# Flexible magnetic rover kit

**Who and why**
- For children of six and over, and for a toy brand that sells online.
- A flexible magnetic construction kit: one box builds two push-along rovers, which stand side by side and can be rebuilt into other things.
- Parents return kits that arrive crushed, fall apart in play or can't be put away again.

**Volume and price**
- 50,000 boxes a year.
- Shop price about €59; aim for €15 to make and pack.

**In play**
- No tools, batteries or loose fasteners.
- Any joining face takes any other, either way up, and keeps its angle.
- A child can part any joint with 15 N or less.
- A fingertip pushes a rover along with 3 N on its back. The rover must hold together, and its body must stay off the floor.
- After play, the flexible pieces spring back flat.

**Size and mass**
- Each rover, with its decorations, within 250 × 180 × 130 mm, to stand on a child's shelf.
- All pieces together no more than 400 g.

**Posting**
- Flat pieces at most 170 mm long and 4 mm thick as packed, so that a spare goes in a letter.
- No other piece deeper than 30 mm, for a shallow box.

**Safety**
- Indoor use, to EN 71-1.
- No loose piece that holds a magnet may fit the small-parts cylinder (31.7 mm across, 57.1 mm at its deepest).
- No magnet may come free under a 90 N pull.

**Maker**
- A toy firm with moulding, printing, cutting and assembly halls, and regular suppliers of wood, wire, textile, stamped metal, electronic, magnetic and packaging parts.

---

## What the brief comes down to

Three loads size the kit:

- **Push.** A rover weighs about 1.6 N. With that weight and the 3 N fingertip both taken wholly over the middle of one axle, each wheel there carries (1.6 + 3)/2 = 2.3 N.
- **Abuse.** A 90 N pull on anything that holds a magnet.
- **Bending.** A bent sheet tries to straighten, and so peels the joint that holds it.

The joint has a narrow window. It must part at under 15 N, yet resist the peel of wheels and bent sheets.

## Flat in the box, round in play

| Choice | Option | Outcome |
|---|---|---|
| Body | Moulded shells | Too deep for the box, and they build one shape only |
| | Sheets formed in the factory | The crawler's axle cross would be about 35 mm deep even on its side, against 30 |
| | **Flat sheets, bent by the child** | 3.4 mm thick over the teeth |
| Magnets | Fixed, one pole on each face | A piece turned over repels its neighbour |
| | **Free to turn, two poles on each end** | Any two faces attract |
| Axle spacing | Stiff bar | Any misfit of the bent sheets goes into peeling the joints |
| | **Ball link** | Gives way at about 20 N mm |
| Wheels | Through axle | Needs holes in line in two bent sheets |
| | **A bearing in each wheel** | Clicks on any connector |

The racer is a tube of four crosses with a canopy, flames and wide rear wheels. The crawler has a hood, a shield, legs and a wide wheel as a thruster. Together they take 27 sheets, nine wheels and four links.

Neighbouring connectors on a cross are 58 mm apart, which puts the racer's tail and nose stacks 116 mm apart. Its wheelbase is then about 114 mm. With a front wheel radius of 27.5 mm and a flame reaching 77 mm behind the rear axle, it is 218 mm long.

## A sheet that bends but doesn't peel

The sheet is 0.5 mm PP synthetic paper. Its tightest curve has a radius of 4.5 mm, so its skin strains by 0.25/4.5 = 5.6 %. Coated board would crease there.

Thickness is bounded on both sides:

- The racer's rolled tail band puts an estimated 64 N mm on a stack that peels at about 72. Stiffness goes with the cube of thickness, so 0.6 mm would give 64 × 1.73 = 111 N mm and open the stack.
- The webs beside the screen's long slots hold a pulled lobe to an estimated 133 N in a sheet of 30 MPa. At 0.3 mm that falls to 80 N, short of 90.

Lobes are 30 mm across, except for one of 36 mm on the thruster's mount. Strip necks are 14 mm wide and cross necks 13 mm. At 90 N a cross neck sees 90/(13 × 0.5) = 13.8 MPa.

## One connector for everything

Two equal halves close through a hexagonal hole, 10 mm across flats, and are welded. The octagonal flange is 17 mm across flats and laps the sheet by at least 3 mm. The hole's edge is about 33 mm long and the way round a flange on edge about 36 mm, so the connector can't be unbuttoned.

The magnet is stepped. Its 4.6 mm ends show in 4.9 mm windows, while its 6.5 mm collar stays shut in. Under 90 N the lip round it shears at 90/(π × 6.8 × 0.9) = 4.7 MPa.

A ring of 24 teeth centres each pair and holds its angle in 15° clicks. Layers stack at 3.0 mm. A pair should part at about 11 N, and the middle of a stack at 9 N or 72 N mm of peel; both are estimates to be tested.

## Wheels that click on

The rim turns dry on an 8.0 mm journal in an 8.25 mm bore, with 0.4 mm of end float. With friction of 0.3, the drag at the tread is 0.3 × 4/27.5 = 4 % of the load. A wide tyre's tread centres 7 mm outside the middle of its bearing, which more than doubles that. Either wheel still rolls rather than skids on any ordinary floor. There is no motor, reducer or cable.

The racer's wide tyres are the hard case. Their treads centre 20.5 mm outside the faces of the rear yoke's connectors, since two flames lie between. The stack bears 72/20.5 = 3.5 N there, against the 2.3 N needed. With the fingertip at the edge of the yoke's flat top, 19 mm aside, the nearer wheel carries 0.8 + 3 × (47.5 + 19)/95 = 2.9 N, still within that.

The hub cap's weld is 2.5 mm long on a 5 mm bore, or 39 mm²: 90/39 = 2.3 MPa under the pull. Both tyres fit one rim, with a 43 mm bore stretched over 44 mm.

## Holding two wheel lobes apart

Each link is 48 mm from face to face: two 12 mm balls in a welded sleeve. Each mouth is a closed ring 10.2 mm across, 1.8 mm narrower than the ball. A leaf presses each ball with about 7 N. However the balls are tilted, the link stands an estimated 3.5 mm proud of the small-parts cylinder.

## What each piece is made of

| Pieces | Material | Process at 50,000 boxes | What it asks of the shape |
|---|---|---|---|
| 27 sheets, 18 outlines | PP | Steel-rule die cutting | Slots 3 mm wide |
| 134 connector halves | ABS | Injection moulding | One shape for both sides, with weld ridges |
| 9 hubs, 9 caps, 26 magnet covers | ABS | Injection moulding | Cored flanges, shear joint |
| 9 rims | PP | Injection moulding | Parted in the middle plane |
| 6 tyres, 3 wide tyres | TPE | Injection moulding | Bead groove stripped off the core |
| 8 link balls | ABS | Injection moulding | Hollow, made by a slide |
| 8 link shells | Acetal | Injection moulding | Two equal halves, springy leaf |
| 93 magnets | Neodymium N45 | Bought, ground to size | Collar of 6.5 × 1.0 mm |

Moulding the sheets would need 18 wide, thin-walled moulds. Steel-rule dies cost far less, and cut the outline, slots and keyed holes in one stroke.

## Putting it together, and back in the box

In the factory:

1. Cut the blanks.
2. Lay connector halves in a nest, then the blank, magnets and second halves, and weld.
3. Close each hub over its magnet with a welded cover.
4. Fit rim to hub and tyre to rim, weld on the cap, then close the cap over its magnet.
5. Lay two balls in a shell, close each over its magnet, and weld on the second shell.
6. Spin the wheels, try every connector on both faces, count and pack flat.

With no tools, batteries or loose fasteners, the child builds the racer from its tube outwards, and the crawler from its rear axle forwards. Any sheet, wheel or link can be replaced as a spare. Welded pieces are never opened.

## Check against the brief

| Target | Verdict |
|---|---|
| Any face to any face, angle kept | Met, in 15° clicks |
| Parts at 15 N or less | To be tested; about 11 N expected |
| 3 N push | To be tested on both rovers, once their bends are opened up. As drawn, the crawler's rear stack should see 67 N mm of the 72 it bears, and its shield should reach the floor at about 4 N |
| Springs back flat | **Missed**, most of all by the tail band and the axle cross, whose half turns keep an estimated 30 to 60° of curl. Before release, the axle cross must give way to a yoke without half turns, since wider ones would overload the crawler's rear stack. Every other bend that stays curled must be opened up, on longer arms where needed, to a radius from which test strips of the sheet spring back flat. The model still has the axle cross and the tight bends |
| 250 × 180 × 130 mm | Met on estimated length and height: racer 218 long and 59.5 + 94.5 = 154 wide, from a wheel to the long flame's tip; crawler about 115 high |
| 400 g | About 330 g estimated; samples to be weighed |
| Flat pieces 170 × 4 mm | Met: 146 × 3.4 |
| Other pieces 30 mm deep | Met: the wide wheel is 26.7 |
| Small-parts cylinder | To be tested; the link has the least to spare |
| 90 N pull | To be tested; the sheet needs at least 90/133 × 30 = 20 MPa, and a little more in hand |
| Rest of EN 71-1 | To be tested on finished samples, with torque, drop and impact before the magnets are pulled |
| Arrives uncrushed, goes back in the box | Not shown. The box isn't in the model yet: its crush strength, and a place for every piece, must be worked out |
| €15 | Not costed; the magnets, moulds, dies, labour and packing must be added up before release. Served by steel-rule dies, one connector half, one rim for both tyres, and no forming in the factory |

The weakest spot is the small reserve in the stacks. Stronger magnets would widen it, but bring the parting force nearer to 15 N. A hard knock takes a rover apart. It clicks together again, but parents return kits that fall apart in play, so this stays open: the toy brand must say what knock a rover has to survive, and the stacks must be made to bear it, by stronger magnets or shorter overhangs.

design.py (build123d, millimetres) builds the pieces and their assembly, and ends with product, the parts list, where each made piece names the folder of its shop programs. Its other words: bodies: what moves as one, the first standing still; joins: how the copies of a body hold; joints: a tree, each at 0 in the pose drawn; flexible: thin and springy; rolls: how it runs on the floor; order: each copy with the way it comes from, and how far; show: about six seconds of the product at work; along: threaded on before the wire is fixed; limbs: a latch, tab or flap that bends as part of its piece; carries: the load of its use; yearly: how many are made in a year; spec: the ratings, loads, sizes and flows of such a product. Part 1 of 2:

FILE: design.py
"""Flexible magnetic rover kit, built up as two rovers: the racer and, behind it, the crawler."""

import functools
import math
from typing import NamedTuple

from build123d import *


# Connector: two equal halves welded through the sheet, with a loose magnet between them. It has two poles on each end, so
# that all the magnets of a stack pull together: a pair parts at about 11 N, the middle of a stack at 9 N or 72 N mm of peel.
SHEET = 0.5
LAYER = 3.0  # from sheet to sheet in a stack
CLAMP = SHEET - 0.05  # between the flanges, once the weld has sunk: they pinch the sheet
FLANGE_AF, FLANGE_CORNER = 17.0, 3.0
KEY, KEY_CORNER, KEY_PLAY = 10.0, 2.0, 0.2  # hexagon hole in the sheet: its edge is too short to be worked over a flange
TONGUE_PLAY, FLASH_TRAP = 0.1, 0.15  # each half has two quarters of the key as tongues, which lie between the other's
DIMPLE_CIRCLE, DIMPLE_ANGLE, DIMPLE_D, DIMPLE_DEPTH = 12.8, 38, 1.0, 0.5
MAGNET_H, POLE_D, MAGNET_EDGE = 2.9, 4.6, 0.15  # its bare ends show in the faces
COLLAR_D, COLLAR_H, COLLAR_ROOT = 6.5, 1.0, 0.25  # the magnet's step, by which it is shut in
POCKET_D, POCKET_H = COLLAR_D + 0.3, COLLAR_H + 0.2  # the magnet turns in it until its poles suit its neighbour's
WINDOW_D = POLE_D + 0.3
TEETH, TOOTH_H, TOOTH_W, TOOTH_FLANK = 24, 0.5, 0.9, 35  # a finger turns the flanks over each other, click by click
RING_IN, RING_OUT, RING_DEPTH = 8.6, 11.0, 0.3
CLICK = 360 / TEETH

# Ultrasonic welds. Ridges (energy directors) and the excess of shear joints are drawn as moulded, into the piece that they melt into
RIDGE_W, RIDGE_H, SHEAR = 0.4, 0.3, 0.15  # the excess is to each side

# Hub: it clicks on to a connector, and the rim turns on its journal. The cap is welded into its end, and is a connector too
HUB_D, HUB_H, HUB_EDGE, HUB_WALL = 20.0, 3.6, 1.0, 1.1
COVER_D, COVER_H, COVER_PLAY = 13.2, (LAYER + POCKET_H) / 2, 0.2  # the horn bears outside its teeth, and welds it to the floor of its seat
GATE_SINK, GATE_LIP = 0.5, 0.5  # a flat under the lip of the cover's face, on which the scar of its gate clears the seat
JOURNAL_D, JOURNAL_TAPER, JOURNAL_BORE, JOURNAL_PLAY, END_FLOAT = 8.0, 0.15, 5.0, 0.25, 0.4
THRUST_D, THRUST_H = 11.0, 0.2
SPIGOT_H, SPIGOT_WELD, SPIGOT_BORE = 4.0, 2.5, 2.2  # the cap's shear joint, inside the journal
STOP_D, STOP_H = 7.6, 1.0  # the cap is sunk until this meets the journal's end, which sets the end float
CAP_RECESS = 3.1  # from the cap's face to the floor behind its magnet, which stays clear of it
LEAD_IN = 0.3

# Rim and tyres
RIM_D, RIM_W, RIM_WALL = 44.0, 8.0, 2.0
BEAD_H, BEAD_W = 0.35, 0.9
BOSS_D, BOSS_W, BOSS_WALL, WEB = 22.0, 7.0, 1.8, 3.0
SPOKES, SPOKE_T, SPOKE_FLANK = 8, 3.6, 25
WINDOW_TIP, WINDOW_W, WINDOW_BOW, WINDOW_CORNER = 11.6, 9.8, 16.0, 0.6
TYRE_D, TYRE_W, TYRE_SHOULDER = 55.0, 9.0, 2.2
TYRE_STRETCH, TYRE_MOUTH = 1.0, RIM_D - 0.2  # the bore is drawn unstretched
LUGS, LUG_D, LUG_H, LUG_L = 28, 4.4, 0.9, 2.0
DRUM_D, DRUM_BORE, DRUM_W, DRUM_INNER, DRUM_SHOULDER, DRUM_CROWN = 58.0, 46.0, 24.0, 5.0, 3.5, 0.8
RIBS, RIB_H, RIB_CREST = 24, 1.1, 0.2  # saw teeth, whose crest is that share of their pitch
DRAFT = 1.0
RIM_AT = HUB_H + THRUST_H + END_FLOAT / 2 + BOSS_W / 2  # from the hub's face to the middle of the rim

# Ball link: it holds the two wheel lobes of an axle apart. Two equal shells are welded round its balls.
# However its balls are tilted, it stands 3.5 proud of the small-parts cylinder of EN 71-1 (31.7 across, 57.1 deep)
BALL_D, BALL_AT, BALL_NECK, BALL_FOOT, BALL_CORE, BALL_TILT = 12.0, 11.0, 7.2, 16.0, 4.4, 20
LINK = 48.0  # from face to face
SLEEVE_D, SLEEVE_EDGE, SLEEVE_WALL = 17.4, 2.0, 1.5
SLEEVE_MOUTH, SLEEVE_LIP = 10.2, 1.2  # a closed ring, 1.8 narrower than the ball
SOCKET_D, SOCKET_AT = BALL_D + 0.2, LINK / 2 - BALL_AT
SLEEVE_END = SOCKET_AT + math.sqrt(SOCKET_D**2 - SLEEVE_MOUTH**2) / 2 + SLEEVE_LIP
SEAT_AT, SEAT_RIB = 2.4, 1.4  # the ball lies between that ring and a rib, which begin so far from its centre
PORT_W, PORT_L = 7.0, 9.0  # the ball shows through it
LEAF_W, LEAF_L, LEAF_PAD, LEAF_GAP = 7.0, 9.0, 2.8, 1.0  # opposite the port, it presses the ball into its seat
LEAF_PRESS = 0.4  # about 7 N: the ball moves at 20 N mm, before its foot peels off
SEAM_W, SEAM_H, SEAM_WELD, SEAM_SHORT = 1.0, 1.5, 1.0, 1.5  # tongue and groove: a shear joint along both sides, out to the rings

# Sheets. An outline is a belt of tangents laid anticlockwise round circles (x, y, radius); it is hollow where the
# radius is negative. A seat (x, y, angle) is the keyed hole of a connector, and a slot is (x, y, length).
LOBE, WAIST, SLOT_W = 15.0, 14.0, 3.0  # slots and their webs are as wide as a steel rule needs
PITCH, LONG_PITCH, LEG_PITCH, STAY_PITCH, YOKE_PITCH = 58.0, 78.0, 47.0, 52.5, 40.0
SIDE_CRANK, SIDE_DROOP, SIDE_KEY, STAY_KEY = 11.0, 5.0, 7.0, 5.7  # a key is the angle of a seat, at which its teeth mesh with its neighbour's
BRACE_PITCH, BRACE_KEY = 68.0, 3.0
HOOD_X, HOOD_Y, HOOD_LAP, HOOD_RIDGE, HOOD_NOTCH, HOOD_KEYS = 28.0, 37.0, 1.0, 28.0, 21.0, (38.3, 140.6)
SHIELD_TAIL, SHIELD_SIDE, SHIELD_KEY = 52.0, 38.7, 80.0
SHIELD_EDGES = (32, 21, -14), (83, 0, 100)  # the webs between these and the slots keep a pulled lobe, with its magnet, on the sheet
SHIELD_SLOTS = (2, 15, 24), (1, 21.2, 24), (-6.5, 27.4, 5.5), (6.5, 27.4, 5.5)
SCREEN_NOSE, SCREEN_SIDE = 69.0, 34.6
SCREEN_NOTCHES = (33, 22, -15), (-24, 16.5, -15)
SCREEN_SLOTS = (10, 3.5, 22), (8.5, 10.5, 21), (-2, 20, 5.5), (9, 20, 5.5)
FORK_STEM, FORK_ARM, FORK_KEY = 25.0, (-9.5, 43.5), 60.0
FORK_NOTCHES = (6, 18.5, -8.5), (-22, 0, -9)  # they leave each arm a neck no narrower than a waist
MOUNT_PITCH = 19.0  # it carries the thruster below the nose
MOUNT_LOBE = 18.0  # behind the thruster: too wide for the small-parts cylinder of EN 71-1
BAND_SIDE, BAND_ENDS = 40.0, ((5, 0, 16), (-16, 0, 14))
BAND_SLOTS = (-5, 3.5, 34), (-4, 10.5, 28)
FLAMES = {  # each starts from its lobe
    "Claw flame": [(14.5, 26.5, -15), (-39.5, 13.5, 39.5), (-28, 47.5, 4), (-25.5, 27.5, -4.5), (-39.5, 21.5, 2.5),
                   (-40.5, 11.5, -4), (-64.5, 10.5, 3.5), (-30, 34, 44), (-16.5, -25.5, -15)],
    "Fan flame": [(14.5, 26.5, -15), (-39, 13, 39), (-24.5, 45.5, 3.5), (-21, 32, -1.5), (-35.5, 30, 3), (-34.5, 20.5, -1.5),
                  (-55.5, 15.5, 3), (-44, 3.5, -1.5), (-46, -3, 2.5), (-22, 39.5, 49.5), (-15.5, -26, -15)],
    "Long flame": [(23.5, 23, -15), (-148.5, 3, 157), (-22.5, 91, 3.5), (-17.5, 44, -1.5), (-26.5, 44.5, 2), (-22, 19.5, -1.5),
                   (-37, 19, 4), (-20.5, 16.5, 20.5), (-22, -11, -7)],
    "Short flame": [(1, 30.5, -15), (-26.5, 41.5, 5), (-25, 9, -6), (-35, -18, 3), (-25.5, -21.5, -1.5), (-21, -27.5, 4)],
    "Spur flame": [(-38, -9, 39.5), (-47.5, 27, 3.5), (-34, 13.5, -2.5), (-50, 5, 2.5), (-42, -2, -1.5), (-75, 6, 2), (-12.5, 83.5, 99)],
}

# How the sheets are bent in the two builds, so that their connectors meet. A bend is (heading, start, angle, radius):
# it runs square to its heading in the flat, begins that far from the blank's origin, and turns the sheet up (+) or
# down (-) about that radius, measured to the middle of the sheet. The sheets are cut, get their connectors and are
# packed flat. It is the builder who bends them, into free curves that spring back, drawn here as runs of arcs
TUBE_BEND = (90, 3, -90, 11)
REAR_YOKE_BEND = (0, 19, -90, 6.5)
LOOP_BENDS = (0, 28, 49, 10.1), (0, 45.5, 115, 7.5)
BAND_BENDS = (90, 10.5, -180, 6), (-90, 13, -180, 4.5)
SCREEN_NOSE_BENDS, SCREEN_SIDE_BEND = ((0, 22.7, -82, 7), (0, 38.5, 121.7, 6.5)), (103.2, 6.5, -59, 9.7)
STRUT_BENDS = (-58.1, 9.4, -35.2, 9.3), (14.8, 42.8, 11.7, 12.5)
RIGHT_RAIL_BENDS = (130, 10.5, -65, 9), (193.3, 35.5, 23.5, 17.5)
LEFT_RAIL_BENDS = (136, 15, -56, 6), (218.5, 25, 26, 7.5)
AXLE_BEND, AXLE_LAPS = (45, 12.5, -90, 13), ((135, 13.1, 178.6, 4.5), (315, 10.9, 181.5, 6.3))
SHIELD_TAIL_BEND, SHIELD_SIDE_BEND = (0, 19.1, -29.5, 11.5), (101, 13.7, -76.9, 10.5)
HOOD_SIDE_BEND, HOOD_LAPS = (100, 9.2, -76.1, 6.3), ((138.3, 26.8, -91.5, 5.5), (-139.9, 25.2, -97.4, 5))
LEG_BEND = (19.6, 18.1, -17, 40)
LEFT_STAY_BEND, RIGHT_STAY_BEND = (34.1, 9.1, -84, 16.2), (-34.2, 13.3, -83.9, 8.1)
FRONT_YOKE_BEND = (0, 18, -90, 7.5)
BRACE_BENDS = (-12.7, 11.3, -27, 9.6), (-5.4, 41.5, 76.6, 5.9)  # it passes under the front yoke, clear of the thruster
MOUNT_BEND = (0, 8.7, -8, 12)
CONE_STEM_BEND = (0, 5.4, 80.9, 6.7)
CONE_LAPS = ((109.8, 7.9, -75.3, 7.4), (115.4, 20.8, -98.8, 6.9)), ((-108.8, 8.6, -106.6, 6.5), (-117.1, 22.8, -74.6, 6.7))

# Where the builds stand
RACER_RAKE = 2.5
REAR_AXLE_DROP = REAR_YOKE_BEND[3] * (1 - math.pi / 2) + YOKE_PITCH - REAR_YOKE_BEND[1] - 2 * LAYER  # below the top of the tube
RACER_TAIL = (-56.2, 0, DRUM_D / 2 + REAR_AXLE_DROP * math.cos(math.radians(RACER_RAKE)))  # the lowest connector on top of its tail
CRAWLER_AT, CRAWLER_RAKE = (188.0, 275.0, TYRE_D / 2), 1.8
FAN_SPAN, NOSE_SPAN, PULL = [-15, 30], [-135, 135], 40.0  # a connector clicks all round; these end before a sheet meets its neighbour or the floor
LONG_FLAME_ROOT, CLAW_ROOT, FLEX_SPAN = 25.0, -44.0, [0, 45]

OVER = Rot(180, 0, 0)
BOTTOM = (Align.CENTER, Align.CENTER, Align.MIN)
TOP = (Align.CENTER, Align.CENTER, Align.MAX)


def toward(angle, length=1.0):
    return Vector(length * math.cos(math.radians(angle)), length * math.sin(math.radians(angle)))


# ---------------------------------------------------------------- connectors


@functools.cache
def tooth_groove():
    """The room round the teeth of a connector face at z = 0. They stand a quarter click off the X axis, so that any two faces mesh."""
    crest = TOOTH_W - 2 * TOOTH_H * math.tan(math.radians(TOOTH_FLANK))
    with BuildPart() as groove:
        with BuildSketch(Plane.XY.offset(-RING_DEPTH)):
            Circle(RING_OUT / 2)
            Circle(RING_IN / 2, mode=Mode.SUBTRACT)
        extrude(amount=RING_DEPTH)
    with BuildPart() as tooth:
        with BuildSketch(Plane.YZ.offset(RING_IN / 2 + 0.15)):
            Polygon((-TOOTH_W / 2, -RING_DEPTH), (TOOTH_W / 2, -RING_DEPTH), (crest / 2, TOOTH_H - RING_DEPTH), (-crest / 2, TOOTH_H - RING_DEPTH), align=None)
        extrude(amount=(RING_OUT - RING_IN) / 2 - 0.3)
    return groove.part, [Rot(0, 0, CLICK * (k + 0.25)) * tooth.part for k in range(TEETH)]


def magnet_window():
    """The opening through which the magnet shows in a connector face at z = 0. Its inner edge clears the root of the collar."""
    lip = (LAYER - POCKET_H) / 2
    with BuildPart() as opening:
        Cylinder(WINDOW_D / 2, lip, align=TOP)
        with Locations((0, 0, -lip)):
            Cone(WINDOW_D / 2 + MAGNET_EDGE, WINDOW_D / 2, MAGNET_EDGE, align=BOTTOM)
    return opening.part


def hexagon(across):
    with BuildSketch() as key:
        RegularPolygon(across / 2, 6, major_radius=False)
        fillet(key.vertices(), KEY_CORNER)
    return key.sketch


def ridge(diameter, level, arc=360):
    """An energy director under a weld face."""
    with BuildPart() as director:
        with BuildSketch(Plane.XZ):
            with Locations((diameter / 2, level)):
                Polygon((-RIDGE_W / 2, 0), (0, -RIDGE_H), (RIDGE_W / 2, 0), align=None)
        revolve(axis=Axis.Z, revolution_arc=arc)
    return director.part


def make_connector_half():
    """The middle of the sheet is z = 0. Its two tongues pass through the sheet, and are welded to the other half's flange."""
    groove, teeth = tooth_groove()
    key = KEY - KEY_PLAY
    with BuildPart() as half:
        with BuildSketch(Plane.XY.offset(CLAMP / 2)) as flange:
            RegularPolygon(FLANGE_AF / 2, 8, major_radius=False, rotation=22.5)
            fillet(flange.vertices(), FLANGE_CORNER)
        extrude(amount=(LAYER - CLAMP) / 2)
        chamfer(half.edges().group_by(Axis.Z)[-1], LEAD_IN)
        Cylinder(POCKET_D / 2, POCKET_H / 2, align=BOTTOM, mode=Mode.SUBTRACT)
        with BuildSketch(Plane.XY.offset(CLAMP / 2)):
            with PolarLocations(TONGUE_PLAY / math.sqrt(2), 2, 45):
                Rectangle(KEY, KEY, align=(Align.MIN, Align.MIN), rotation=-45)
            add(hexagon(key), mode=Mode.INTERSECT)
            Circle(POCKET_D / 2, mode=Mode.SUBTRACT)
        extrude(amount=-CLAMP)
        chamfer(half.edges().group_by(Axis.Z)[0], FLASH_TRAP)
        with PolarLocations(0, 2, 5):
            add(ridge((POCKET_D + key) / 2, -CLAMP / 2, 80))
        with Locations((0, 0, LAYER / 2)):
            add(magnet_window(), mode=Mode.SUBTRACT)
            with PolarLocations(DIMPLE_CIRCLE / 2, 2, DIMPLE_ANGLE):
                Cylinder(DIMPLE_D / 2, DIMPLE_DEPTH, align=TOP, mode=Mode.SUBTRACT)
            with PolarLocations(DIMPLE_CIRCLE / 2, 2, -DIMPLE_ANGLE):
                Cylinder(DIMPLE_D / 2, DIMPLE_DEPTH, align=TOP, mode=Mode.SUBTRACT)
            add(groove, mode=Mode.SUBTRACT)
            add(teeth)
    return half.part


def make_magnet():
    with BuildPart() as magnet:
        Cylinder(POLE_D / 2, MAGNET_H)
        Cylinder(COLLAR_D / 2, COLLAR_H)
        fillet(magnet.edges().filter_by(GeomType.CIRCLE).filter_by(lambda edge: edge.radius < WINDOW_D / 2 and abs(edge.center().Z) < COLLAR_H), COLLAR_ROOT)
        circles = magnet.edges().filter_by(GeomType.CIRCLE)
        chamfer([edge for edge in circles if edge.radius > (COLLAR_D - MAGNET_EDGE) / 2 or abs(edge.center().Z) > COLLAR_H], MAGNET_EDGE)
    return magnet.part


def make_cover():
    """The connector face of hubs, caps and balls, at z = 0."""
    groove, teeth = tooth_groove()
    with BuildPart() as cover:
        Cylinder((COVER_D - COVER_PLAY) / 2, COVER_H, align=TOP)
        with Locations((0, 0, -COVER_H)):
            Cylinder(POCKET_D / 2, POCKET_H, align=BOTTOM, mode=Mode.SUBTRACT)
        chamfer(cover.edges().group_by(Axis.Z)[0].sort_by(SortBy.LENGTH)[-1], LEAD_IN)  # it also traps the flash
        with Locations(((COVER_D - COVER_PLAY) / 2, 0, -GATE_LIP)):
            Box(2 * GATE_SINK, COVER_D, COVER_H, align=TOP, mode=Mode.SUBTRACT)
        add([magnet_window(), groove], mode=Mode.SUBTRACT)
        add(teeth)
        add(ridge((POCKET_D + COVER_D - COVER_PLAY) / 2, -COVER_H))
    return cover.part


# ---------------------------------------------------------------- wheels


def hub_flange():
    with BuildPart() as flange:
        Cylinder(HUB_D / 2, HUB_H, align=BOTTOM)
        fillet(flange.edges().sort_by(Axis.Z)[0], HUB_EDGE)
        Cylinder(THRUST_D / 2, HUB_H + THRUST_H, align=BOTTOM)
        with BuildSketch(Plane.XY.offset(HUB_WALL + 0.3)):  # cored out from behind
            Circle(HUB_D / 2 - HUB_WALL - 0.1)
            Circle(COVER_D / 2 + HUB_WALL, mode=Mode.SUBTRACT)
        extrude(amount=HUB_H, mode=Mode.SUBTRACT)
        fillet(flange.edges().filter_by_position(Axis.Z, HUB_WALL + 0.2, HUB_WALL + 0.4), 0.4)
        Cylinder(COVER_D / 2, COVER_H, align=BOTTOM, mode=Mode.SUBTRACT)
    return flange.part


def make_hub():
    end = 2 * RIM_AT - HUB_H - THRUST_H - STOP_H
    with BuildPart() as hub:
        add(hub_flange())
        with Locations((0, 0, HUB_H + THRUST_H)):
            Cone(JOURNAL_D / 2, (JOURNAL_D - JOURNAL_TAPER) / 2, BOSS_W + END_FLOAT - STOP_H, align=BOTTOM)
        fillet(hub.edges().filter_by(GeomType.CIRCLE).filter_by_position(Axis.Z, HUB_H + 0.1, HUB_H + 1).sort_by(SortBy.RADIUS)[0], LEAD_IN)
        with Locations((0, 0, COVER_H)):
            Cone((JOURNAL_BORE + JOURNAL_TAPER) / 2, JOURNAL_BORE / 2, end - SPIGOT_WELD - COVER_H, align=BOTTOM, mode=Mode.SUBTRACT)
        Cylinder(JOURNAL_BORE / 2, end, align=BOTTOM, mode=Mode.SUBTRACT)
        chamfer(hub.edges().filter_by(GeomType.CIRCLE).group_by(Axis.Z)[-1], LEAD_IN)  # the inner one traps the weld's flash
    return hub.part


def make_hub_cap():
    stop = HUB_H + THRUST_H + STOP_H
    with BuildPart() as cap:
        add(hub_flange())
        with Locations((0, 0, stop)):
            Cylinder(STOP_D / 2, STOP_H, align=TOP)
            Cylinder(JOURNAL_BORE / 2 + SHEAR, SPIGOT_WELD, align=BOTTOM)
            Cylinder((JOURNAL_BORE - TONGUE_PLAY) / 2, SPIGOT_H, align=BOTTOM)
        chamfer(cap.edges().filter_by(GeomType.CIRCLE).sort_by(Axis.Z)[-1], LEAD_IN)
        Cylinder(WINDOW_D / 2, CAP_RECESS, align=BOTTOM, mode=Mode.SUBTRACT)
        with Locations((0, 0, CAP_RECESS)):
            Cone(SPIGOT_BORE / 2 + 0.1, SPIGOT_BORE / 2, stop + SPIGOT_H - CAP_RECESS, align=BOTTOM, mode=Mode.SUBTRACT)
    return cap.part


def make_rim():
    """Alike on both sides of z = 0."""
    bore, lean = (JOURNAL_D + JOURNAL_PLAY) / 2, math.tan(math.radians(DRAFT))
    inside, edge, boss, end = RIM_D / 2 - RIM_WALL, RIM_W / 2, BOSS_D / 2, BOSS_W / 2
    with BuildSketch() as window:
        with BuildLine():
            tip, left, right = (WINDOW_TIP, 0), (inside, WINDOW_W / 2), (inside, -WINDOW_W / 2)
            RadiusArc(tip, left, WINDOW_BOW)
            Line(left, right)
            RadiusArc(right, tip, WINDOW_BOW)
        make_face()
        Circle(inside - 0.1, mode=Mode.INTERSECT)
        fillet(window.vertices().group_by(Axis.X)[-1], WINDOW_CORNER)
        fillet(window.vertices().sort_by(Axis.X)[0], WINDOW_CORNER)
    with BuildPart() as openings:
        with BuildSketch():
            add(window.sketch)
        extrude(amount=edge, dir=(0, 0, 1), taper=-SPOKE_FLANK)
        mirror(about=Plane.XY)
    with BuildPart() as rim:
        Cylinder(inside + 0.5, SPOKE_T)
        with PolarLocations(0, SPOKES):
            add(openings.part, mode=Mode.SUBTRACT)
        with BuildSketch(Plane.XZ) as section:
            Polygon((inside, 0), (RIM_D / 2 + BEAD_H, 0), (RIM_D / 2 + BEAD_H, BEAD_W / 2 - BEAD_H), (RIM_D / 2, BEAD_W / 2),
                    (RIM_D / 2 - lean * edge, edge), (inside + 0.2, edge), align=None)
            fillet(section.vertices().group_by(Axis.Y)[-1], 0.5)
            Polygon((0, 0), (boss + 0.3, 0), (boss, end), (0, end), align=None)
            fillet(section.vertices().filter_by(lambda v: abs(v.X - boss) < 1e-6), 0.8)
            mirror(about=Plane.XZ)
        revolve(axis=Axis.Z)
        with BuildSketch(Plane.XZ):  # the bearing's bore, and the coring under the hub and its cap
            Polygon((0, 0), (bore, 0), (bore, end - LEAD_IN), (bore + LEAD_IN, end), (0, end), align=None)
            Polygon((bore + BOSS_WALL, end), (bore + BOSS_WALL + 0.2, WEB / 2), (boss - BOSS_WALL - 0.2, WEB / 2), (boss - BOSS_WALL, end), align=None)
            mirror(about=Plane.XZ)
        revolve(axis=Axis.Z, mode=Mode.SUBTRACT)
    return rim.part


def tyre_seat():
    """The bore's outline over the rim, as (radius, z) from +z to -z."""
    seat = (RIM_D - TYRE_STRETCH) / 2
    half = [(seat + 0.06, RIM_W / 2 - 0.5), (seat, BEAD_W / 2), (seat + BEAD_H, BEAD_W / 2 - BEAD_H)]
    return half + [(radius, -z) for radius, z in reversed(half)]


def make_tyre():
    """Two staggered rows of round lugs run from the middle out over the shoulders."""
    mouth, side, crown = TYRE_MOUTH / 2, TYRE_W / 2, TYRE_D / 2 - LUG_H
    with BuildPart() as lug:
        with BuildSketch(Plane.XZ) as section:
            Polygon((0, 0), (LUG_D / 2, 0), (LUG_D / 2 - 0.1, LUG_L + LUG_D / 2), (0, LUG_L + LUG_D / 2), align=None)
            fillet(section.vertices().group_by(Axis.Y)[-1].sort_by(Axis.X)[-1], LUG_D / 2 - 0.4)
        revolve(axis=Axis.Z)
    with BuildPart() as tyre:
        with BuildSketch(Plane.XZ) as section:
            Polygon((mouth, -side), (crown - 0.2, -side), (crown, 0), (crown - 0.2, side), (mouth, side), *tyre_seat(), align=None)
            fillet(section.vertices().group_by(Axis.X)[-2], TYRE_SHOULDER)
        revolve(axis=Axis.Z)
        with PolarLocations((TYRE_D - LUG_D) / 2, LUGS):
            add(Rot(0, 0, 180) * lug.part)
        with PolarLocations((TYRE_D - LUG_D) / 2, LUGS, 180 / LUGS):
            add(Rot(180, 0, 180) * lug.part)
    return tyre.part


def make_wide_tyre():
    """It sits on the same rim, at its inner end."""
    mouth, inner = TYRE_MOUTH / 2, -DRUM_INNER
    outer, middle = inner + DRUM_W, inner + DRUM_W / 2
    pitch = 360 / RIBS
    with BuildPart() as ribs:
        for across in (-1, -0.5, 0, 0.5, 1):
            with BuildSketch(Plane.XY.offset(middle + across * DRUM_W / 2)):
                crest = DRUM_D / 2 - DRUM_CROWN * abs(across) ** 3
                Polygon(*[toward(pitch * (k + f), crest - drop) for k in range(RIBS) for f, drop in ((0, 0), (RIB_CREST, 0), (2 * RIB_CREST, RIB_H))], align=None)
        loft(ruled=True)
    with BuildPart() as tyre:
        with BuildSketch(Plane.XZ) as section:
            Polygon((mouth, inner), (DRUM_D / 2 + 0.2, inner), (DRUM_D / 2 + 0.2, outer), (DRUM_BORE / 2 + 0.3, outer),
                    (DRUM_BORE / 2, RIM_W / 2 + 1.5), (mouth, RIM_W / 2), *tyre_seat(), align=None)
            fillet(section.vertices().group_by(Axis.X)[-1], DRUM_SHOULDER)
            fillet(section.vertices().group_by(Axis.Y)[-1].sort_by(Axis.X)[0], 1.2)
        revolve(axis=Axis.Z)
        add(ribs.part, mode=Mode.INTERSECT)
    return tyre.part


# ---------------------------------------------------------------- ball link


def make_link_ball():
    foot = COVER_H + HUB_WALL
    with BuildPart() as ball:
        with BuildSketch(Plane.XZ):
            Polygon((0, 0), (BALL_FOOT / 2, 0), (BALL_FOOT / 2, COVER_H + 0.3), (COVER_D / 2 + 0.5, foot), (BALL_NECK / 2, foot + 0.6), (BALL_NECK / 2, BALL_AT), (0, BALL_AT), align=None)
        revolve(axis=Axis.Z)
        with Locations((0, 0, BALL_AT)):
            Sphere(BALL_D / 2)
        Cylinder(COVER_D / 2, COVER_H, align=BOTTOM, mode=Mode.SUBTRACT)
        Cylinder(WINDOW_D / 2, LAYER, align=BOTTOM, mode=Mode.SUBTRACT)
        with Locations((0, 0, COVER_H)):
            Cone(BALL_CORE / 2 + 0.15, BALL_CORE / 2, BALL_AT + 1, align=BOTTOM, mode=Mode.SUBTRACT)
    return ball.part


def sleeve_room():
    """The inside of a shell: a mouth, a seat and a rib at each end, and the room under the leaf."""
    throat, back = SLEEVE_END - SLEEVE_LIP, SOCKET_AT - SEAT_AT
    mouth, wall = SLEEVE_MOUTH / 2, SLEEVE_D / 2 - SLEEVE_WALL
    with BuildPart() as room:
        with BuildSketch(Plane.XZ):
            Polygon((0, 0), (wall, 0), (wall, back - SEAT_RIB - 0.1), (mouth, back - SEAT_RIB), (mouth, back), (wall, back + 0.1),
                    (wall, SOCKET_AT + SEAT_AT), (mouth, SOCKET_AT + SEAT_AT + 0.1), (mouth, throat),
                    (mouth + SLEEVE_LIP * math.tan(math.radians(BALL_TILT)), SLEEVE_END), (0, SLEEVE_END), align=None)
            mirror(about=Plane.XZ)
        revolve(axis=Axis.Z)
        with BuildSketch(Plane.XY.offset(-SOCKET_AT)):
            Circle(wall)
            Rectangle(LEAF_W + 2 * LEAF_GAP, wall, align=(Align.CENTER, Align.MIN), mode=Mode.INTERSECT)
        extrude(amount=LEAF_L)
        with BuildSketch(Plane.XZ):  # the wall thickens toward the seams
            Rectangle(SOCKET_D + 0.1, 3 * SLEEVE_END)
        extrude(amount=SLEEVE_D, dir=(0, 1, 0), taper=DRAFT, mode=Mode.INTERSECT)
        with Locations((0, 0, SOCKET_AT), (0, 0, -SOCKET_AT)):
            Sphere(SOCKET_D / 2)
    return room.part


def make_link_shell():
    """Half a sleeve, with the port over one ball and the leaf over the other. The weld face is y = 0."""
    seam, run, side = (SOCKET_D + SLEEVE_D) / 4, SLEEVE_END - SEAM_SHORT, SEAM_W / 2 + SHEAR
    with BuildPart() as shell:
        Cylinder(SLEEVE_D / 2, 2 * SLEEVE_END)
        fillet(shell.edges().filter_by(GeomType.CIRCLE), SLEEVE_EDGE)
        with BuildSketch(Plane.XZ):
            Rectangle(2 * SLEEVE_D, 2 * SLEEVE_END)
        extrude(amount=SLEEVE_D, dir=(0, 1, 0), taper=DRAFT, mode=Mode.INTERSECT)
        add(sleeve_room(), mode=Mode.SUBTRACT)
        with BuildSketch(Plane.XZ):
            with Locations((0, SOCKET_AT + SEAT_AT - 0.2 - PORT_L / 2)):
                RectangleRounded(PORT_W, PORT_L, PORT_W / 3)
        extrude(amount=SLEEVE_D, dir=(0, 1, 0), taper=-DRAFT, mode=Mode.SUBTRACT)
        with BuildSketch(Plane.XZ), Locations((0, LEAF_L - SOCKET_AT)):
            length, root = LEAF_L + LEAF_PAD / 2, (Align.CENTER, Align.MAX)
            Rectangle(LEAF_W + 2 * LEAF_GAP, length + LEAF_GAP, align=root)
            Rectangle(LEAF_W, length, align=root, mode=Mode.SUBTRACT)
        extrude(amount=SLEEVE_D, dir=(0, 1, 0), mode=Mode.SUBTRACT)
        with Locations(Plane.XZ.offset(LEAF_PRESS - BALL_D / 2) * Pos(0, -SOCKET_AT)):
            Cylinder(LEAF_PAD / 2 - 0.1, (SLEEVE_D - BALL_D - SLEEVE_WALL) / 2 + LEAF_PRESS, align=TOP)
        with BuildSketch(Plane.XZ):
            with Locations((seam, -run / 2), (-seam, -run / 2)):
                Rectangle(SEAM_W, run)
        extrude(amount=SEAM_H + LEAD_IN, dir=(0, 1, 0), mode=Mode.SUBTRACT)  # its floor traps the flash
        with BuildSketch(Plane.XY.offset(TONGUE_PLAY)):
            with Locations((seam, 0), (-seam, 0)):
                Polygon((side, 0), (-side, 0), (-side, -SEAM_WELD), (FLASH_TRAP - SEAM_W / 2, -SEAM_H), (SEAM_W / 2 - FLASH_TRAP, -SEAM_H), (side, -SEAM_WELD), align=None)
        extrude(amount=run - 2 * TONGUE_PLAY, dir=(0, 0, 1))
    return shell.part


# ---------------------------------------------------------------- blanks


class Blank(NamedTuple):
    rounds: list
    seats: list
    slots: list = ()


def mirrored(things):
    """Circles or slots on the other side of the X axis, in the order that an outline meets them."""
    return [(x, -y, size) for x, y, size in reversed(things) if y]


def turned_over(blank):
    return Blank([(x, -y, r) for x, y, r in reversed(blank.rounds)], [(x, -y, -angle) for x, y, angle in blank.seats])


def arm_rounds(pitch, angle=0):
    """A waist, a lobe and a waist, out from a lobe at the origin."""
    hollow = ((pitch / 2) ** 2 + (WAIST / 2) ** 2 - LOBE**2) / (2 * LOBE - WAIST)
    middle, aside = toward(angle, pitch / 2), toward(angle + 90, WAIST / 2 + hollow)
    return [(p.X, p.Y, r) for p, r in ((middle - aside, -hollow), (middle * 2, LOBE), (middle + aside, -hollow))]


def notch(a, b):
    """The half-round hollow between two lobes."""
    return (a[0] + b[0]) / 2, (a[1] + b[1]) / 2, LOBE - math.dist(a[:2], b[:2]) / 2


def strip_blank(pitch, key=0):
    return Blank([(0, 0, LOBE), *arm_rounds(pitch)], [(0, 0, 180), (pitch, 0, key)])


def stay_blank():
    return strip_blank(STAY_PITCH)._replace(seats=[(0, 0, 180 - STAY_KEY), (STAY_PITCH, 0, STAY_KEY)])


def side_blank():
    rail = 180 - SIDE_CRANK
    foot, end = toward(-SIDE_DROOP, PITCH), toward(rail, PITCH)
    rounds = [(0, 0, LOBE), *arm_rounds(PITCH, -SIDE_DROOP), (0, 0, LOBE), *arm_rounds(PITCH, rail)]
    return Blank(rounds, [(0, 0, 0), (foot.X, foot.Y, -SIDE_DROOP), (end.X, end.Y, rail + SIDE_KEY)])


def yoke_blank():
    rounds = [(0, 0, LOBE), *arm_rounds(YOKE_PITCH), (0, 0, LOBE), *arm_rounds(YOKE_PITCH, 180)]
    return Blank(rounds, [(0, 0, 0), (YOKE_PITCH, 0, 0), (-YOKE_PITCH, 0, 180)])


def cross_blank():
    a = PITCH / 2
    seats = [(a, a, 45), (-a, a, 135), (-a, -a, 225), (a, -a, 315)]
    return Blank([c for k in range(4) for c in ((*seats[k][:2], LOBE), notch(seats[k], seats[k - 3]))], seats)


def hood_blank():
    """One front arm is longer, since it laps over the other."""
    rear, front = HOOD_KEYS
    seats = [(HOOD_X, HOOD_Y, rear), (-HOOD_X, HOOD_Y + HOOD_LAP, front), (-HOOD_X, -HOOD_Y, -front), (HOOD_X, -HOOD_Y, -rear)]
    end = HOOD_RIDGE / 2 + HOOD_NOTCH
    hollows = notch(*seats[:2]), (-end, 0, -HOOD_NOTCH), notch(*seats[2:]), (end, 0, -HOOD_NOTCH)
    return Blank([c for seat, hollow in zip(seats, hollows) for c in ((*seat[:2], LOBE), hollow)], seats)


def star_blank(stem, arm, key, notches, slots=()):
    """Three lobes: one on the X axis and one to each side."""
    half = [(stem, 0, LOBE), notches[0], (*arm, LOBE), notches[1]]
    return Blank(half + mirrored(half), [(stem, 0, 0), (*arm, key), (arm[0], -arm[1], -key)], [*slots, *mirrored(slots)])


def mount_blank():
    return Blank([(0, 0, LOBE), (MOUNT_PITCH, 0, MOUNT_LOBE)], [(0, 0, 180), (MOUNT_PITCH, 0, 0)])


def band_blank():
    front, back = BAND_ENDS
    return Blank([front, (0, BAND_SIDE, LOBE), back, (0, -BAND_SIDE, LOBE)], [(0, BAND_SIDE, 90), (0, -BAND_SIDE, -90)], [*BAND_SLOTS, *mirrored(BAND_SLOTS)])


def belt(rounds):
    """For each circle of an outline: its centre, its radius, the angle at which the belt meets it, and the angle that it wraps."""
    leaves = []
    for (x0, y0, r0), (x1, y1, r1) in zip(rounds, rounds[1:] + rounds[:1]):
        lean = max(-1, min(1, round((r0 - r1) / math.hypot(x1 - x0, y1 - y0), 9)))
        leaves.append(math.degrees(math.atan2(y1 - y0, x1 - x0) - math.acos(lean)))
    return [(Vector(x, y), r, leaves[k - 1], (leaves[k] - leaves[k - 1]) % math.copysign(360, r)) for k, (x, y, r) in enumerate(rounds)]


def flat(blank):
    arcs = [[centre + toward(start + share * wrap, r) for share in (0, 0.5, 1)] for centre, r, start, wrap in belt(blank.rounds)]
    key = hexagon(KEY)
    with BuildSketch() as sketch:
        with BuildLine():
            for before, arc in zip(arcs[-1:] + arcs, arcs):
                if (arc[0] - before[2]).length > 1e-6:
                    Line(before[2], arc[0])
                ThreePointArc(*arc)
        make_face()
        for x, y, angle in blank.seats:
            with Locations((x, y)):
                add(key, rotation=angle, mode=Mode.SUBTRACT)
        for x, y, length in blank.slots:
            with Locations((x, y)):
                SlotOverall(length, SLOT_W, mode=Mode.SUBTRACT)
    face = sketch.face()
    return face if face.normal_at().Z > 0 else -face


# ---------------------------------------------------------------- bending a blank


def flipped(bends, about=0):
    """The same bends mirrored about a line through the origin."""
    return tuple((2 * about - heading, *rest) for heading, *rest in bends)


def bend_width(bend):
    return math.radians(abs(bend[2])) * bend[3]


def bend_move(bend, share=1.0):
    """Carries what lies beyond that share of a bend from the flat to its place."""
    heading, start, angle, radius = bend
    axis = Rot(0, 0, heading) * Pos(start, 0, math.copysign(radius, angle))
    return axis * Rot(0, -angle * share, 0) * Pos(-bend_width(bend) * share, 0, 0) * axis.inverse()


def carried(bends):
    return functools.reduce(lambda place, bend: place * bend_move(bend), bends, Location())


def parted(face, heading, start):
    """The parts of a flat face before and beyond a line."""
    field = Rot(0, 0, heading) * Pos(start + 200, 0) * Face.make_rect(400, 400)
    return face.cut(field).faces(), [f for part in face.intersect(field) for f in part.faces()]


def facets(blank, arms):
    """The blank cut up along its bends: the faces that stay flat and those that lie in a bend, each with the bends that lead to it."""
    flats, zones = [(flat(blank), ())], []
    for (x, y, angle), bends in zip(blank.seats, arms):
        tip = Vector(x, y) + toward(angle, LOBE - 2)
        for k, bend in enumerate(bends):
            face, done = next(facet for facet in flats if facet[0].is_inside(tip))
            if len(done) == k:
                arm = next(f for f in parted(face, *bend[:2])[1] if f.is_inside(tip))
                zone, beyond = parted(arm, bend[0], bend[1] + bend_width(bend))
                flats.remove((face, done))
                flats += [(f, done) for f in face.cut(arm).faces()] + [(f, (*done, bend)) for f in beyond]
                zones += [(f, (*done, bend)) for f in zone]
    return flats, zones


def wrapped(face, bend):
    """The sheet of a flat face that lies in a bend, laid round the bend's cylinder."""
    heading, start, angle, radius = bend

    def lay(point):
        share = (point.dot(toward(heading)) - start) / bend_width(bend)
        return (bend_move(bend, share) * Pos(point.X, point.Y, -SHEET / 2)).position

    def rim(wire):
        edges = []
        for edge in wire.edges():
            if edge.geom_type == GeomType.LINE and abs((edge % 0).dot(toward(heading))) < 1e-6:
                edges.append(Edge.make_line(lay(edge @ 0), lay(edge @ 1)))
            else:
                steps = 8 + int(2 * edge.length)
                edges.append(Edge.make_spline([lay(edge @ (k / steps)) for k in range(steps + 1)]))
        return Wire(edges)

    arc = Edge.make_three_point_arc(*[lay(toward(heading, start + f * bend_width(bend)) + toward(heading + 90, -100)) for f in (-0.1, 0.5, 1.1)])
    drum = Face.extrude(arc, toward(heading + 90, 200))
    laid = drum.cut(drum.make_holes([rim(face.outer_wire())])).face()
    if face.inner_wires():
        laid = laid.make_holes([rim(wire) for wire in face.inner_wires()])
    up = bend_move(bend, 0.5).z_axis.direction
    return Solid.thicken(laid, math.copysign(SHEET, drum.normal_at(arc @ 0.5).dot(up)))


def formed(name):
    """A sheet as it stands in its build. The middle of the face that stays flat is z = 0."""
    flats, zones = facets(*SHEETS[name])
    parts = [carried(bends) * Pos(0, 0, -SHEET / 2) * Solid.extrude(face, (0, 0, SHEET)) for face, bends in flats]
    parts += [carried(bends[:-1]) * wrapped(face, bends[-1]) for face, bends in zones]
    with BuildPart() as sheet:
        add(parts)
    return sheet.part


# Each sheet: its blank, and for each of its seats the bends that lead there
SHEETS = {
    "Tube cross": (cross_blank(), [[TUBE_BEND]] * 2 + [flipped([TUBE_BEND])] * 2),
    "Rear yoke": (yoke_blank(), [[], [REAR_YOKE_BEND], flipped([REAR_YOKE_BEND], 90)]),
    "Tail loop": (strip_blank(LONG_PITCH), [[], LOOP_BENDS]),
    "Tail band": (band_blank(), [BAND_BENDS[:1], BAND_BENDS[1:]]),
    "Screen": (star_blank(SCREEN_NOSE, (0, SCREEN_SIDE), 90, SCREEN_NOTCHES, SCREEN_SLOTS), [SCREEN_NOSE_BENDS, [SCREEN_SIDE_BEND], flipped([SCREEN_SIDE_BEND])]),
    "Right side": (side_blank(), [[], STRUT_BENDS, RIGHT_RAIL_BENDS]),
    "Left side": (turned_over(side_blank()), [[], flipped(STRUT_BENDS), flipped(LEFT_RAIL_BENDS)]),
    "Axle cross": (cross_blank(), [[AXLE_BEND], AXLE_LAPS[:1], flipped([AXLE_BEND], 135), AXLE_LAPS[1:]]),
    "Shield": (star_blank(SHIELD_TAIL, (0, SHIELD_SIDE), SHIELD_KEY, SHIELD_EDGES, SHIELD_SLOTS), [[SHIELD_TAIL_BEND], [SHIELD_SIDE_BEND], flipped([SHIELD_SIDE_BEND])]),
    "Hood": (hood_blank(), [[HOOD_SIDE_BEND], [HOOD_SIDE_BEND, HOOD_LAPS[0]], [*flipped([HOOD_SIDE_BEND]), HOOD_LAPS[1]], flipped([HOOD_SIDE_BEND])]),
    "Left leg": (strip_blank(LEG_PITCH), [[], [LEG_BEND]]),
    "Right leg": (strip_blank(LEG_PITCH), [[], flipped([LEG_BEND])]),
    "Left stay": (stay_blank(), [[], [LEFT_STAY_BEND]]),
    "Right stay": (turned_over(stay_blank()), [[], [RIGHT_STAY_BEND]]),
    "Front yoke": (yoke_blank(), [[], [FRONT_YOKE_BEND], flipped([FRONT_YOKE_BEND], 90)]),
    "Brace": (strip_blank(BRACE_PITCH, BRACE_KEY), [[], BRACE_BENDS]),
    "Thruster mount": (mount_blank(), [[], [MOUNT_BEND]]),
    "Nose cone": (star_blank(FORK_STEM, FORK_ARM, FORK_KEY, FORK_NOTCHES), [[CONE_STEM_BEND], *CONE_LAPS]),
    **{name: (Blank([(0, 0, LOBE), *rounds], [(0, 0, 0)]), [[]]) for name, rounds in FLAMES.items()},
}
SHEETS["Green fan flame"] = SHEETS["Fan flame"]


def make_tube_cross():
    return formed("Tube cross")


def make_rear_yoke():
    return formed("Rear yoke")


def make_tail_loop():
    return formed("Tail loop")


def make_tail_band():
    return formed("Tail band")


def make_screen():
    return formed("Screen")


def make_right_side():
    return formed("Right side")


def make_left_side():
    return formed("Left side")


def make_axle_cross():
    return formed("Axle cross")


def make_shield():
    return formed("Shield")


def make_hood():
    return formed("Hood")


def make_left_leg():
    return formed("Left leg")


def make_right_leg():
    return formed("Right leg")


def make_left_stay():
    return formed("Left stay")


def make_right_stay():
    return formed("Right stay")


def make_front_yoke():
    return formed("Front yoke")


def make_brace():
    return formed("Brace")


def make_thruster_mount():
    return formed("Thruster mount")


def make_nose_cone():
    return formed("Nose cone")


def make_claw_flame():
    return formed("Claw flame")


def make_fan_flame():
    return formed("Fan flame")


def make_long_flame():
    return formed("Long flame")


def make_short_flame():
    return formed("Short flame")


def make_spur_flame():
    return formed("Spur flame")


# ---------------------------------------------------------------- clicking the pieces together

COPIES = {}  # for each piece, where its copies lie
FACES = []  # every connector face so far, its magnet, and the piece that has its teeth
TEETH_AT = {}  # for two magnets that hold each other, the two pieces whose teeth mesh
CONNECTORS = []  # every connector so far, and its three pieces
JOINS, ORDER, JOINTS, ON_FLOOR, GROUPS, BODIES = [], [], [], [], {}, {"frame": []}
LIFT, REACH = 0.5, 90  # a lobe that comes from the side rides so high over the teeth of its neighbour, and comes from so far
UP, DOWN = (0, 0, 1), (0, 0, -1)


def put(name, place):
    COPIES.setdefault(name, []).append(place)
    return f"{name}-{len(COPIES[name])}"


def numbers(vector):
    return [round(v, 4) + 0.0 for v in vector]


def normal(place):
    return place.z_axis.direction


def layers(count):
    return Pos(0, 0, count * LAYER)


def step(copies, way, travel=5):
    return {"put": copies, "from": numbers(way), "travel": travel}


def fit(group, steps, faces, way, lift=None):
    """A kit piece, made up at the factory, is brought to the build, and its magnets catch those that they meet."""
    for place, magnet, teeth in faces:
        for other, mate, mating_teeth in FACES:
            if (place.position - other.position).length < LIFT:
                JOINS.append([magnet, mate, "magnet"])
                TEETH_AT[magnet, mate] = [teeth, mating_teeth]
        FACES.append((place, magnet, teeth))
    GROUPS[group] = [copy for done in steps for copy in done["put"]]
    arrival = step(["@" + group], way, REACH)
    if lift:
        arrival = {"put": ["@" + group], "path": [numbers(Vector(lift) * LIFT), numbers(Vector(way) * REACH)]}
    ORDER.extend([{"group": group, "steps": steps}, arrival])


def spread(seats):
    """Two lobes spring apart while the piece last fitted goes in between them."""
    comer = GROUPS[ORDER[-2]["group"]]
    ORDER[-1]["aside"] = {copy: numbers(normal(seat) * LIFT) for seat in seats for at, copies in CONNECTORS for copy in copies
                          if (at.position - seat.position).length < 1.5 * LAYER and copy not in comer}


def between_lobes(half, seat, other, connector):
    """All connectors are welded into the flat blank, in one nest. Where the build laps two lobes, the one is drawn back to let a half in under the other."""
    way = seat.x_axis.direction + other.x_axis.direction
    way = way.normalized() if way.length > 1 else seat.y_axis.direction * math.copysign(1, seat.y_axis.direction.dot(way))
    return {"put": [half], "path": [numbers(normal(seat) * -2 * LIFT), numbers(way * 2 * LOBE)], "aside": {copy: numbers(normal(seat) * -4 * LIFT) for copy in connector}}


def click(name, onto, clicks=0, seat=0, way=None, lift=None, halves="Connector half"):
    """Lays a sheet with one of its connectors at a place in a stack, turned by so many teeth, and returns where all its connectors lie."""
    blank, arms = SHEETS[name]
    seats = [carried(bends) * Pos(x, y) * Rot(0, 0, angle) for (x, y, angle), bends in zip(blank.seats, arms)]
    place = onto * Rot(0, 0, clicks * CLICK) * seats[seat].inverse()
    seats = [place * at for at in seats]
    sheet = put(name, place)
    steps, faces, first = [{"put": [sheet]}], [], len(CONNECTORS)
    for at in seats:
        under = [(other, copies) for other, copies in CONNECTORS[first:] if (at.position - other.position).length < 2 * LAYER]
        if under and (at.position - under[0][0].position).dot(normal(at)) < 0:
            at = at * OVER
        lower, magnet, upper = put(halves, at * OVER), put("Magnet", at), put(halves, at)
        JOINS.append([lower, upper, "weld"])
        CONNECTORS.append((at, [lower, magnet, upper]))
        steps += [between_lobes(lower, at, *under[0]) if under else step([lower], -normal(at)), step([magnet], normal(at)), step([upper], normal(at))]
        faces += [(at * layers(-0.5), magnet, lower), (at * layers(0.5), magnet, upper)]
    fit(sheet, steps, faces, way or normal(onto), lift)
    return seats


def swivel(name, groups, at, span):
    """Kit pieces that stick to the connector that carries them: by hand they are pulled off, or turned, riding up over each tooth."""
    BODIES[name] = [copy for group in groups for copy in GROUPS[group] if copy not in BODIES.get(group, [])]
    magnets = next(join for join in JOINS if (join[0] in BODIES[name]) != (join[1] in BODIES[name]))
    JOINS.remove(magnets)
    JOINTS.insert(0, {"name": name, "type": "turn-slide", "on": "frame", "moves": name, "at": numbers(at.position), "axis": numbers(normal(at)),
                      "range": {"slide": [0, PULL], "turn": span}, "after": {f"{name}.slide": LIFT}, "comes_out": True, "holds_by": TEETH_AT[magnets[0], magnets[1]]})


def flex(name, sheet, box, root, axis, span):
    """The free end of a flame, which bends under a finger."""
    line = Axis(root, axis).located(COPIES[sheet][0])
    return {"name": name, "of": f"{sheet}-1", "box": box, "at": numbers(line.position), "axis": numbers(line.direction), "range": span}


def shut_in(holder, face, cover):
    """The magnet and the cover behind the face of a hub, cap or ball."""
    magnet, cover = put("Magnet", face * layers(0.5)), put(cover, face * OVER)
    JOINS.append([cover, holder, "weld"])
    return [step([magnet], -normal(face)), step([cover], -normal(face))], (face, magnet, cover)


def wheel(name, seat, tyre="Tyre", colour="Navy", way=None, on="frame", on_floor=True):
    """A wheel with its hub's face on the upper side of a connector."""
    near, axis = seat * layers(0.5), normal(seat)
    far = near * Pos(0, 0, 2 * RIM_AT) * OVER
    middle = Plane(near.position + axis * RIM_AT, x_dir=axis.cross(Vector(DOWN).cross(axis)), z_dir=axis).location
    hub, cap, rim, tyre = put(f"{colour} hub", near), put(f"{colour} hub cap", far), put("Rim", middle), put(tyre, middle)
    (hub_steps, hub_face), (cap_steps, cap_face) = shut_in(hub, near, f"{colour} cover"), shut_in(cap, far, f"{colour} cover")
    JOINS.extend([[hub, cap, "weld"], [rim, tyre, "snap"]])
    steps = [{"put": [hub]}, *hub_steps, step([rim], axis, 20), step([tyre], axis, 30), step([cap], axis, 30), *cap_steps]
    fit(name, steps, [hub_face, cap_face], way or axis)
    BODIES[name] = [rim, tyre]
    JOINTS.append({"name": name, "type": "hinge", "on": on, "moves": name, "at": numbers(middle.position), "axis": numbers(axis)})
    if on_floor:
        ON_FLOOR.append([name, tyre])


def link(name, seats, way):
    """A ball link between the inner sides of two connectors, whose lobes are spread to let it in."""
    ends = [seat * OVER * layers(0.5) for seat in seats]
    middle = Plane((ends[0].position + ends[1].position) / 2, x_dir=(1, 0, 0), z_dir=(0, 1, 0)).location
    shells, open_side = [put("Link shell", middle), put("Link shell", middle * OVER)], -middle.y_axis.direction
    steps, faces = [{"put": shells[:1]}], []
    for end in sorted(ends, key=lambda end: end.position.Y):
        ball = put("Link ball", end)
        more, face = shut_in(ball, end, "Orange cover")
        steps += [step([ball], open_side, 15), *more]
        faces.append(face)
    JOINS.append([*shells, "weld"])
    steps.append(step(shells[1:], open_side, 15))
    fit(name, steps, faces, way)
    spread(seats)
    # A free link's balls tilt 20 degrees as well. Between two connectors, the sleeve can only be turned on them
    BODIES[name] = shells
    JOINTS.append({"name": name, "type": "hinge", "on": "frame", "moves": name, "at": numbers(middle.position), "axis": [0, 1, 0], "holds_by": [shells[1], ball]})


def build_racer():
    """It heads for +X. Four crosses are rolled into a tube, and a canopy arches from its nose to the crest over its tail."""
    tail = Pos(RACER_TAIL) * Rot(0, RACER_RAKE, 0)
    top, nose = tail * Pos(PITCH, 0), tail * Pos(2 * PITCH, 0)
    ahead = top.x_axis.direction
    click("Tube cross", tail, 15)
    click("Tube cross", top * layers(1), 3, way=(0, -1, 0), lift=UP)
    click("Tube cross", nose * layers(2), 3, way=(0, 1, 0), lift=UP)
    click("Tube cross", top * layers(3), 15, way=(0, -1, 0), lift=UP)
    _, rear_left, rear_right = click("Rear yoke", tail * layers(2), 6)
    link("racer rear link", (rear_right, rear_left), (-1, 0, 0))
    crest = click("Tail loop", tail * layers(3), 12)[1] * OVER
    click("Tail band", tail * layers(4) * OVER, 6, way=-ahead, lift=UP)
    click("Long flame", crest * layers(-1), 12, way=-ahead, lift=DOWN)
    click("Short flame", crest * layers(-2), 12, way=-ahead, lift=DOWN)
    _, left, right = click("Screen", nose * layers(1), way=ahead, lift=DOWN, halves="Navy connector half")
    front_right = click("Right side", right * layers(1), 6, way=UP)[1]
    front_left = click("Left side", left * layers(1), -6, way=UP, halves="Navy connector half")[1]
    link("racer front link", (front_right, front_left), ahead)
    click("Spur flame", rear_right * layers(1), 6)
    click("Fan flame", rear_right * layers(2), 6)
    click("Claw flame", rear_left * layers(1) * OVER, 6, way=(0, 1, 0))
    click("Green fan flame", rear_left * layers(2) * OVER, 6, way=(0, 1, 0))
    wheel("racer rear right", rear_right * layers(2), "Wide tyre", on="fan swivel")
    wheel("racer rear left", rear_left * layers(2), "Wide tyre")
    wheel("racer front right", front_right, colour="Pale")
    wheel("racer front left", front_left, colour="Pale")
    swivel("fan swivel", ["Fan flame-1", "racer rear right"], rear_right * layers(2), FAN_SPAN)

def build_crawler():
    """It heads for -X, with a wide wheel as a thruster under its nose cone."""
    axle_end = Pos(CRAWLER_AT) * Rot(90, 0, CRAWLER_RAKE) * Pos(0, 0, (LINK + LAYER) / 2)
    rear_left, back, rear_right, _ = click("Axle cross", axle_end)
    link("crawler rear link", (rear_left, rear_right), (1, 0, 0))
    _, right, left = click("Shield", back * layers(-2), way=(-1, 0, 0), halves="Navy connector half")
    nose = click("Hood", left * layers(-1), 3, seat=3, way=(-1, 0, 0))[1]
    spread((left, right))
    front_left = click("Left leg", left * layers(-2), 12, way=DOWN, lift=-normal(left))[1]
    front_right = click("Right leg", right * layers(-2), 12, way=DOWN, lift=-normal(right))[1]
    # Two stays tie the side stacks to the rear stack, so that the shield's tail doesn't carry the rear axle alone
    click("Left stay", left * layers(-3), 18, way=DOWN, lift=-normal(left) - (1, 0, 0))
    click("Right stay", right * layers(-3), 6, way=DOWN, lift=-normal(right) - (1, 0, 0))
    click("Brace", nose * layers(1), 7, way=(-1, 0, 0))
    yoke_ends = click("Front yoke", front_left * layers(-1), 5, seat=2, way=(-1, 0, 0))[1:]
    spread((front_left, front_right))
    link("crawler front link", yoke_ends, DOWN)
    mount = click("Thruster mount", nose * layers(2), 7)[1]
    wheel("thruster", mount, "Wide tyre", on_floor=False)
    jet = mount * Pos(0, 0, 2 * RIM_AT + LAYER)
    click("Nose cone", jet, 0)
    for name, seat in ("rear left", rear_left), ("rear right", rear_right), ("front left", front_left), ("front right", front_right):
        wheel(f"crawler {name}", seat)
    swivel("nose swivel", ["Nose cone-1"], jet, NOSE_SPAN)


build_racer()
build_crawler()

if __name__ == "__main__":
    half, magnet, cover, hub, cap, rim = make_connector_half(), make_magnet(), make_cover(), make_hub(), make_hub_cap(), make_rim()
    tyre, wide_tyre, ball, shell = make_tyre(), make_wide_tyre(), make_link_ball(), make_link_shell()
    cross, fan_flame = make_tube_cross(), make_fan_flame()
    assembly = Compound(children=[
        *[place * cross for place in COPIES["Tube cross"]],  # Tube cross
        COPIES["Rear yoke"][0] * make_rear_yoke(),  # Rear yoke-1
        COPIES["Tail loop"][0] * make_tail_loop(),  # Tail loop-1
        COPIES["Tail band"][0] * make_tail_band(),  # Tail band-1
        COPIES["Screen"][0] * make_screen(),  # Screen-1
        COPIES["Right side"][0] * make_right_side(),  # Right side-1
        COPIES["Left side"][0] * make_left_side(),  # Left side-1
        COPIES["Axle cross"][0] * make_axle_cross(),  # Axle cross-1
        COPIES["Shield"][0] * make_shield(),  # Shield-1
        COPIES["Hood"][0] * make_hood(),  # Hood-1
        COPIES["Left leg"][0] * make_left_leg(),  # Left leg-1
        COPIES["Right leg"][0] * make_right_leg(),  # Right leg-1
        COPIES["Left stay"][0] * make_left_stay(),  # Left stay-1
        COPIES["Right stay"][0] * make_right_stay(),  # Right stay-1
        COPIES["Front yoke"][0] * make_front_yoke(),  # Front yoke-1
        COPIES["Brace"][0] * make_brace(),  # Brace-1
        COPIES["Thruster mount"][0] * make_thruster_mount(),  # Thruster mount-1
        COPIES["Nose cone"][0] * make_nose_cone(),  # Nose cone-1
        COPIES["Claw flame"][0] * make_claw_flame(),  # Claw flame-1
        COPIES["Long flame"][0] * make_long_flame(),  # Long flame-1
        COPIES["Short flame"][0] * make_short_flame(),  # Short flame-1
        COPIES["Spur flame"][0] * make_spur_flame(),  # Spur flame-1
        COPIES["Fan flame"][0] * fan_flame,  # Fan flame-1
        COPIES["Green fan flame"][0] * fan_flame,  # Green fan flame-1
        *[place * half for place in COPIES["Connector half"]],  # Connector half
        *[place * half for place in COPIES["Navy connector half"]],  # Navy connector half
        *[place * magnet for place in COPIES["Magnet"]],  # Magnet
        *[place * cover for place in COPIES["Navy cover"]],  # Navy cover
        *[place * cover for place in COPIES["Pale cover"]],  # Pale cover
        *[place * cover for place in COPIES["Orange cover"]],  # Orange cover
        *[place * hub for place in COPIES["Navy hub"]],  # Navy hub
        *[place * hub for place in COPIES["Pale hub"]],  # Pale hub
        *[place * cap for place in COPIES["Navy hub cap"]],  # Navy hub cap
        *[place * cap for place in COPIES["Pale hub cap"]],  # Pale hub cap
        *[place * rim for place in COPIES["Rim"]],  # Rim
        *[place * tyre for place in COPIES["Tyre"]],  # Tyre
        *[place * wide_tyre for place in COPIES["Wide tyre"]],  # Wide tyre
        *[place * ball for place in COPIES["Link ball"]],  # Link ball
        *[place * shell for place in COPIES["Link shell"]],  # Link shell
    ])

NAVY, ORANGE, CORAL, MINT, PALE = "#2f3260", "#f7811a", "#f96a45", "#b4dfae", "#d9dfc0"
GREEN, YELLOW, RED, TYRE_RED, CREAM, WHITE = "#7fae68", "#fdb02a", "#cc2a1e", "#ee4420", "#ecdfc6", "#e9e2d8"
SHEET_COLOURS = {
    "Tube cross": ORANGE, "Rear yoke": NAVY, "Tail loop": ORANGE, "Tail band": NAVY, "Screen": MINT, "Right side": MINT, "Left side": MINT,
    "Claw flame": NAVY, "Fan flame": ORANGE, "Green fan flame": GREEN, "Long flame": CORAL, "Short flame": YELLOW, "Spur flame": RED,
    "Axle cross": NAVY, "Shield": CORAL, "Hood": NAVY, "Left leg": NAVY, "Right leg": ORANGE, "Left stay": NAVY, "Right stay": ORANGE,
    "Front yoke": ORANGE, "Brace": NAVY, "Thruster mount": NAVY, "Nose cone": ORANGE,
}


def made(folder, material, colour):
    return {"folder": folder, "material": material, "finish": f"{colour} plastic"}
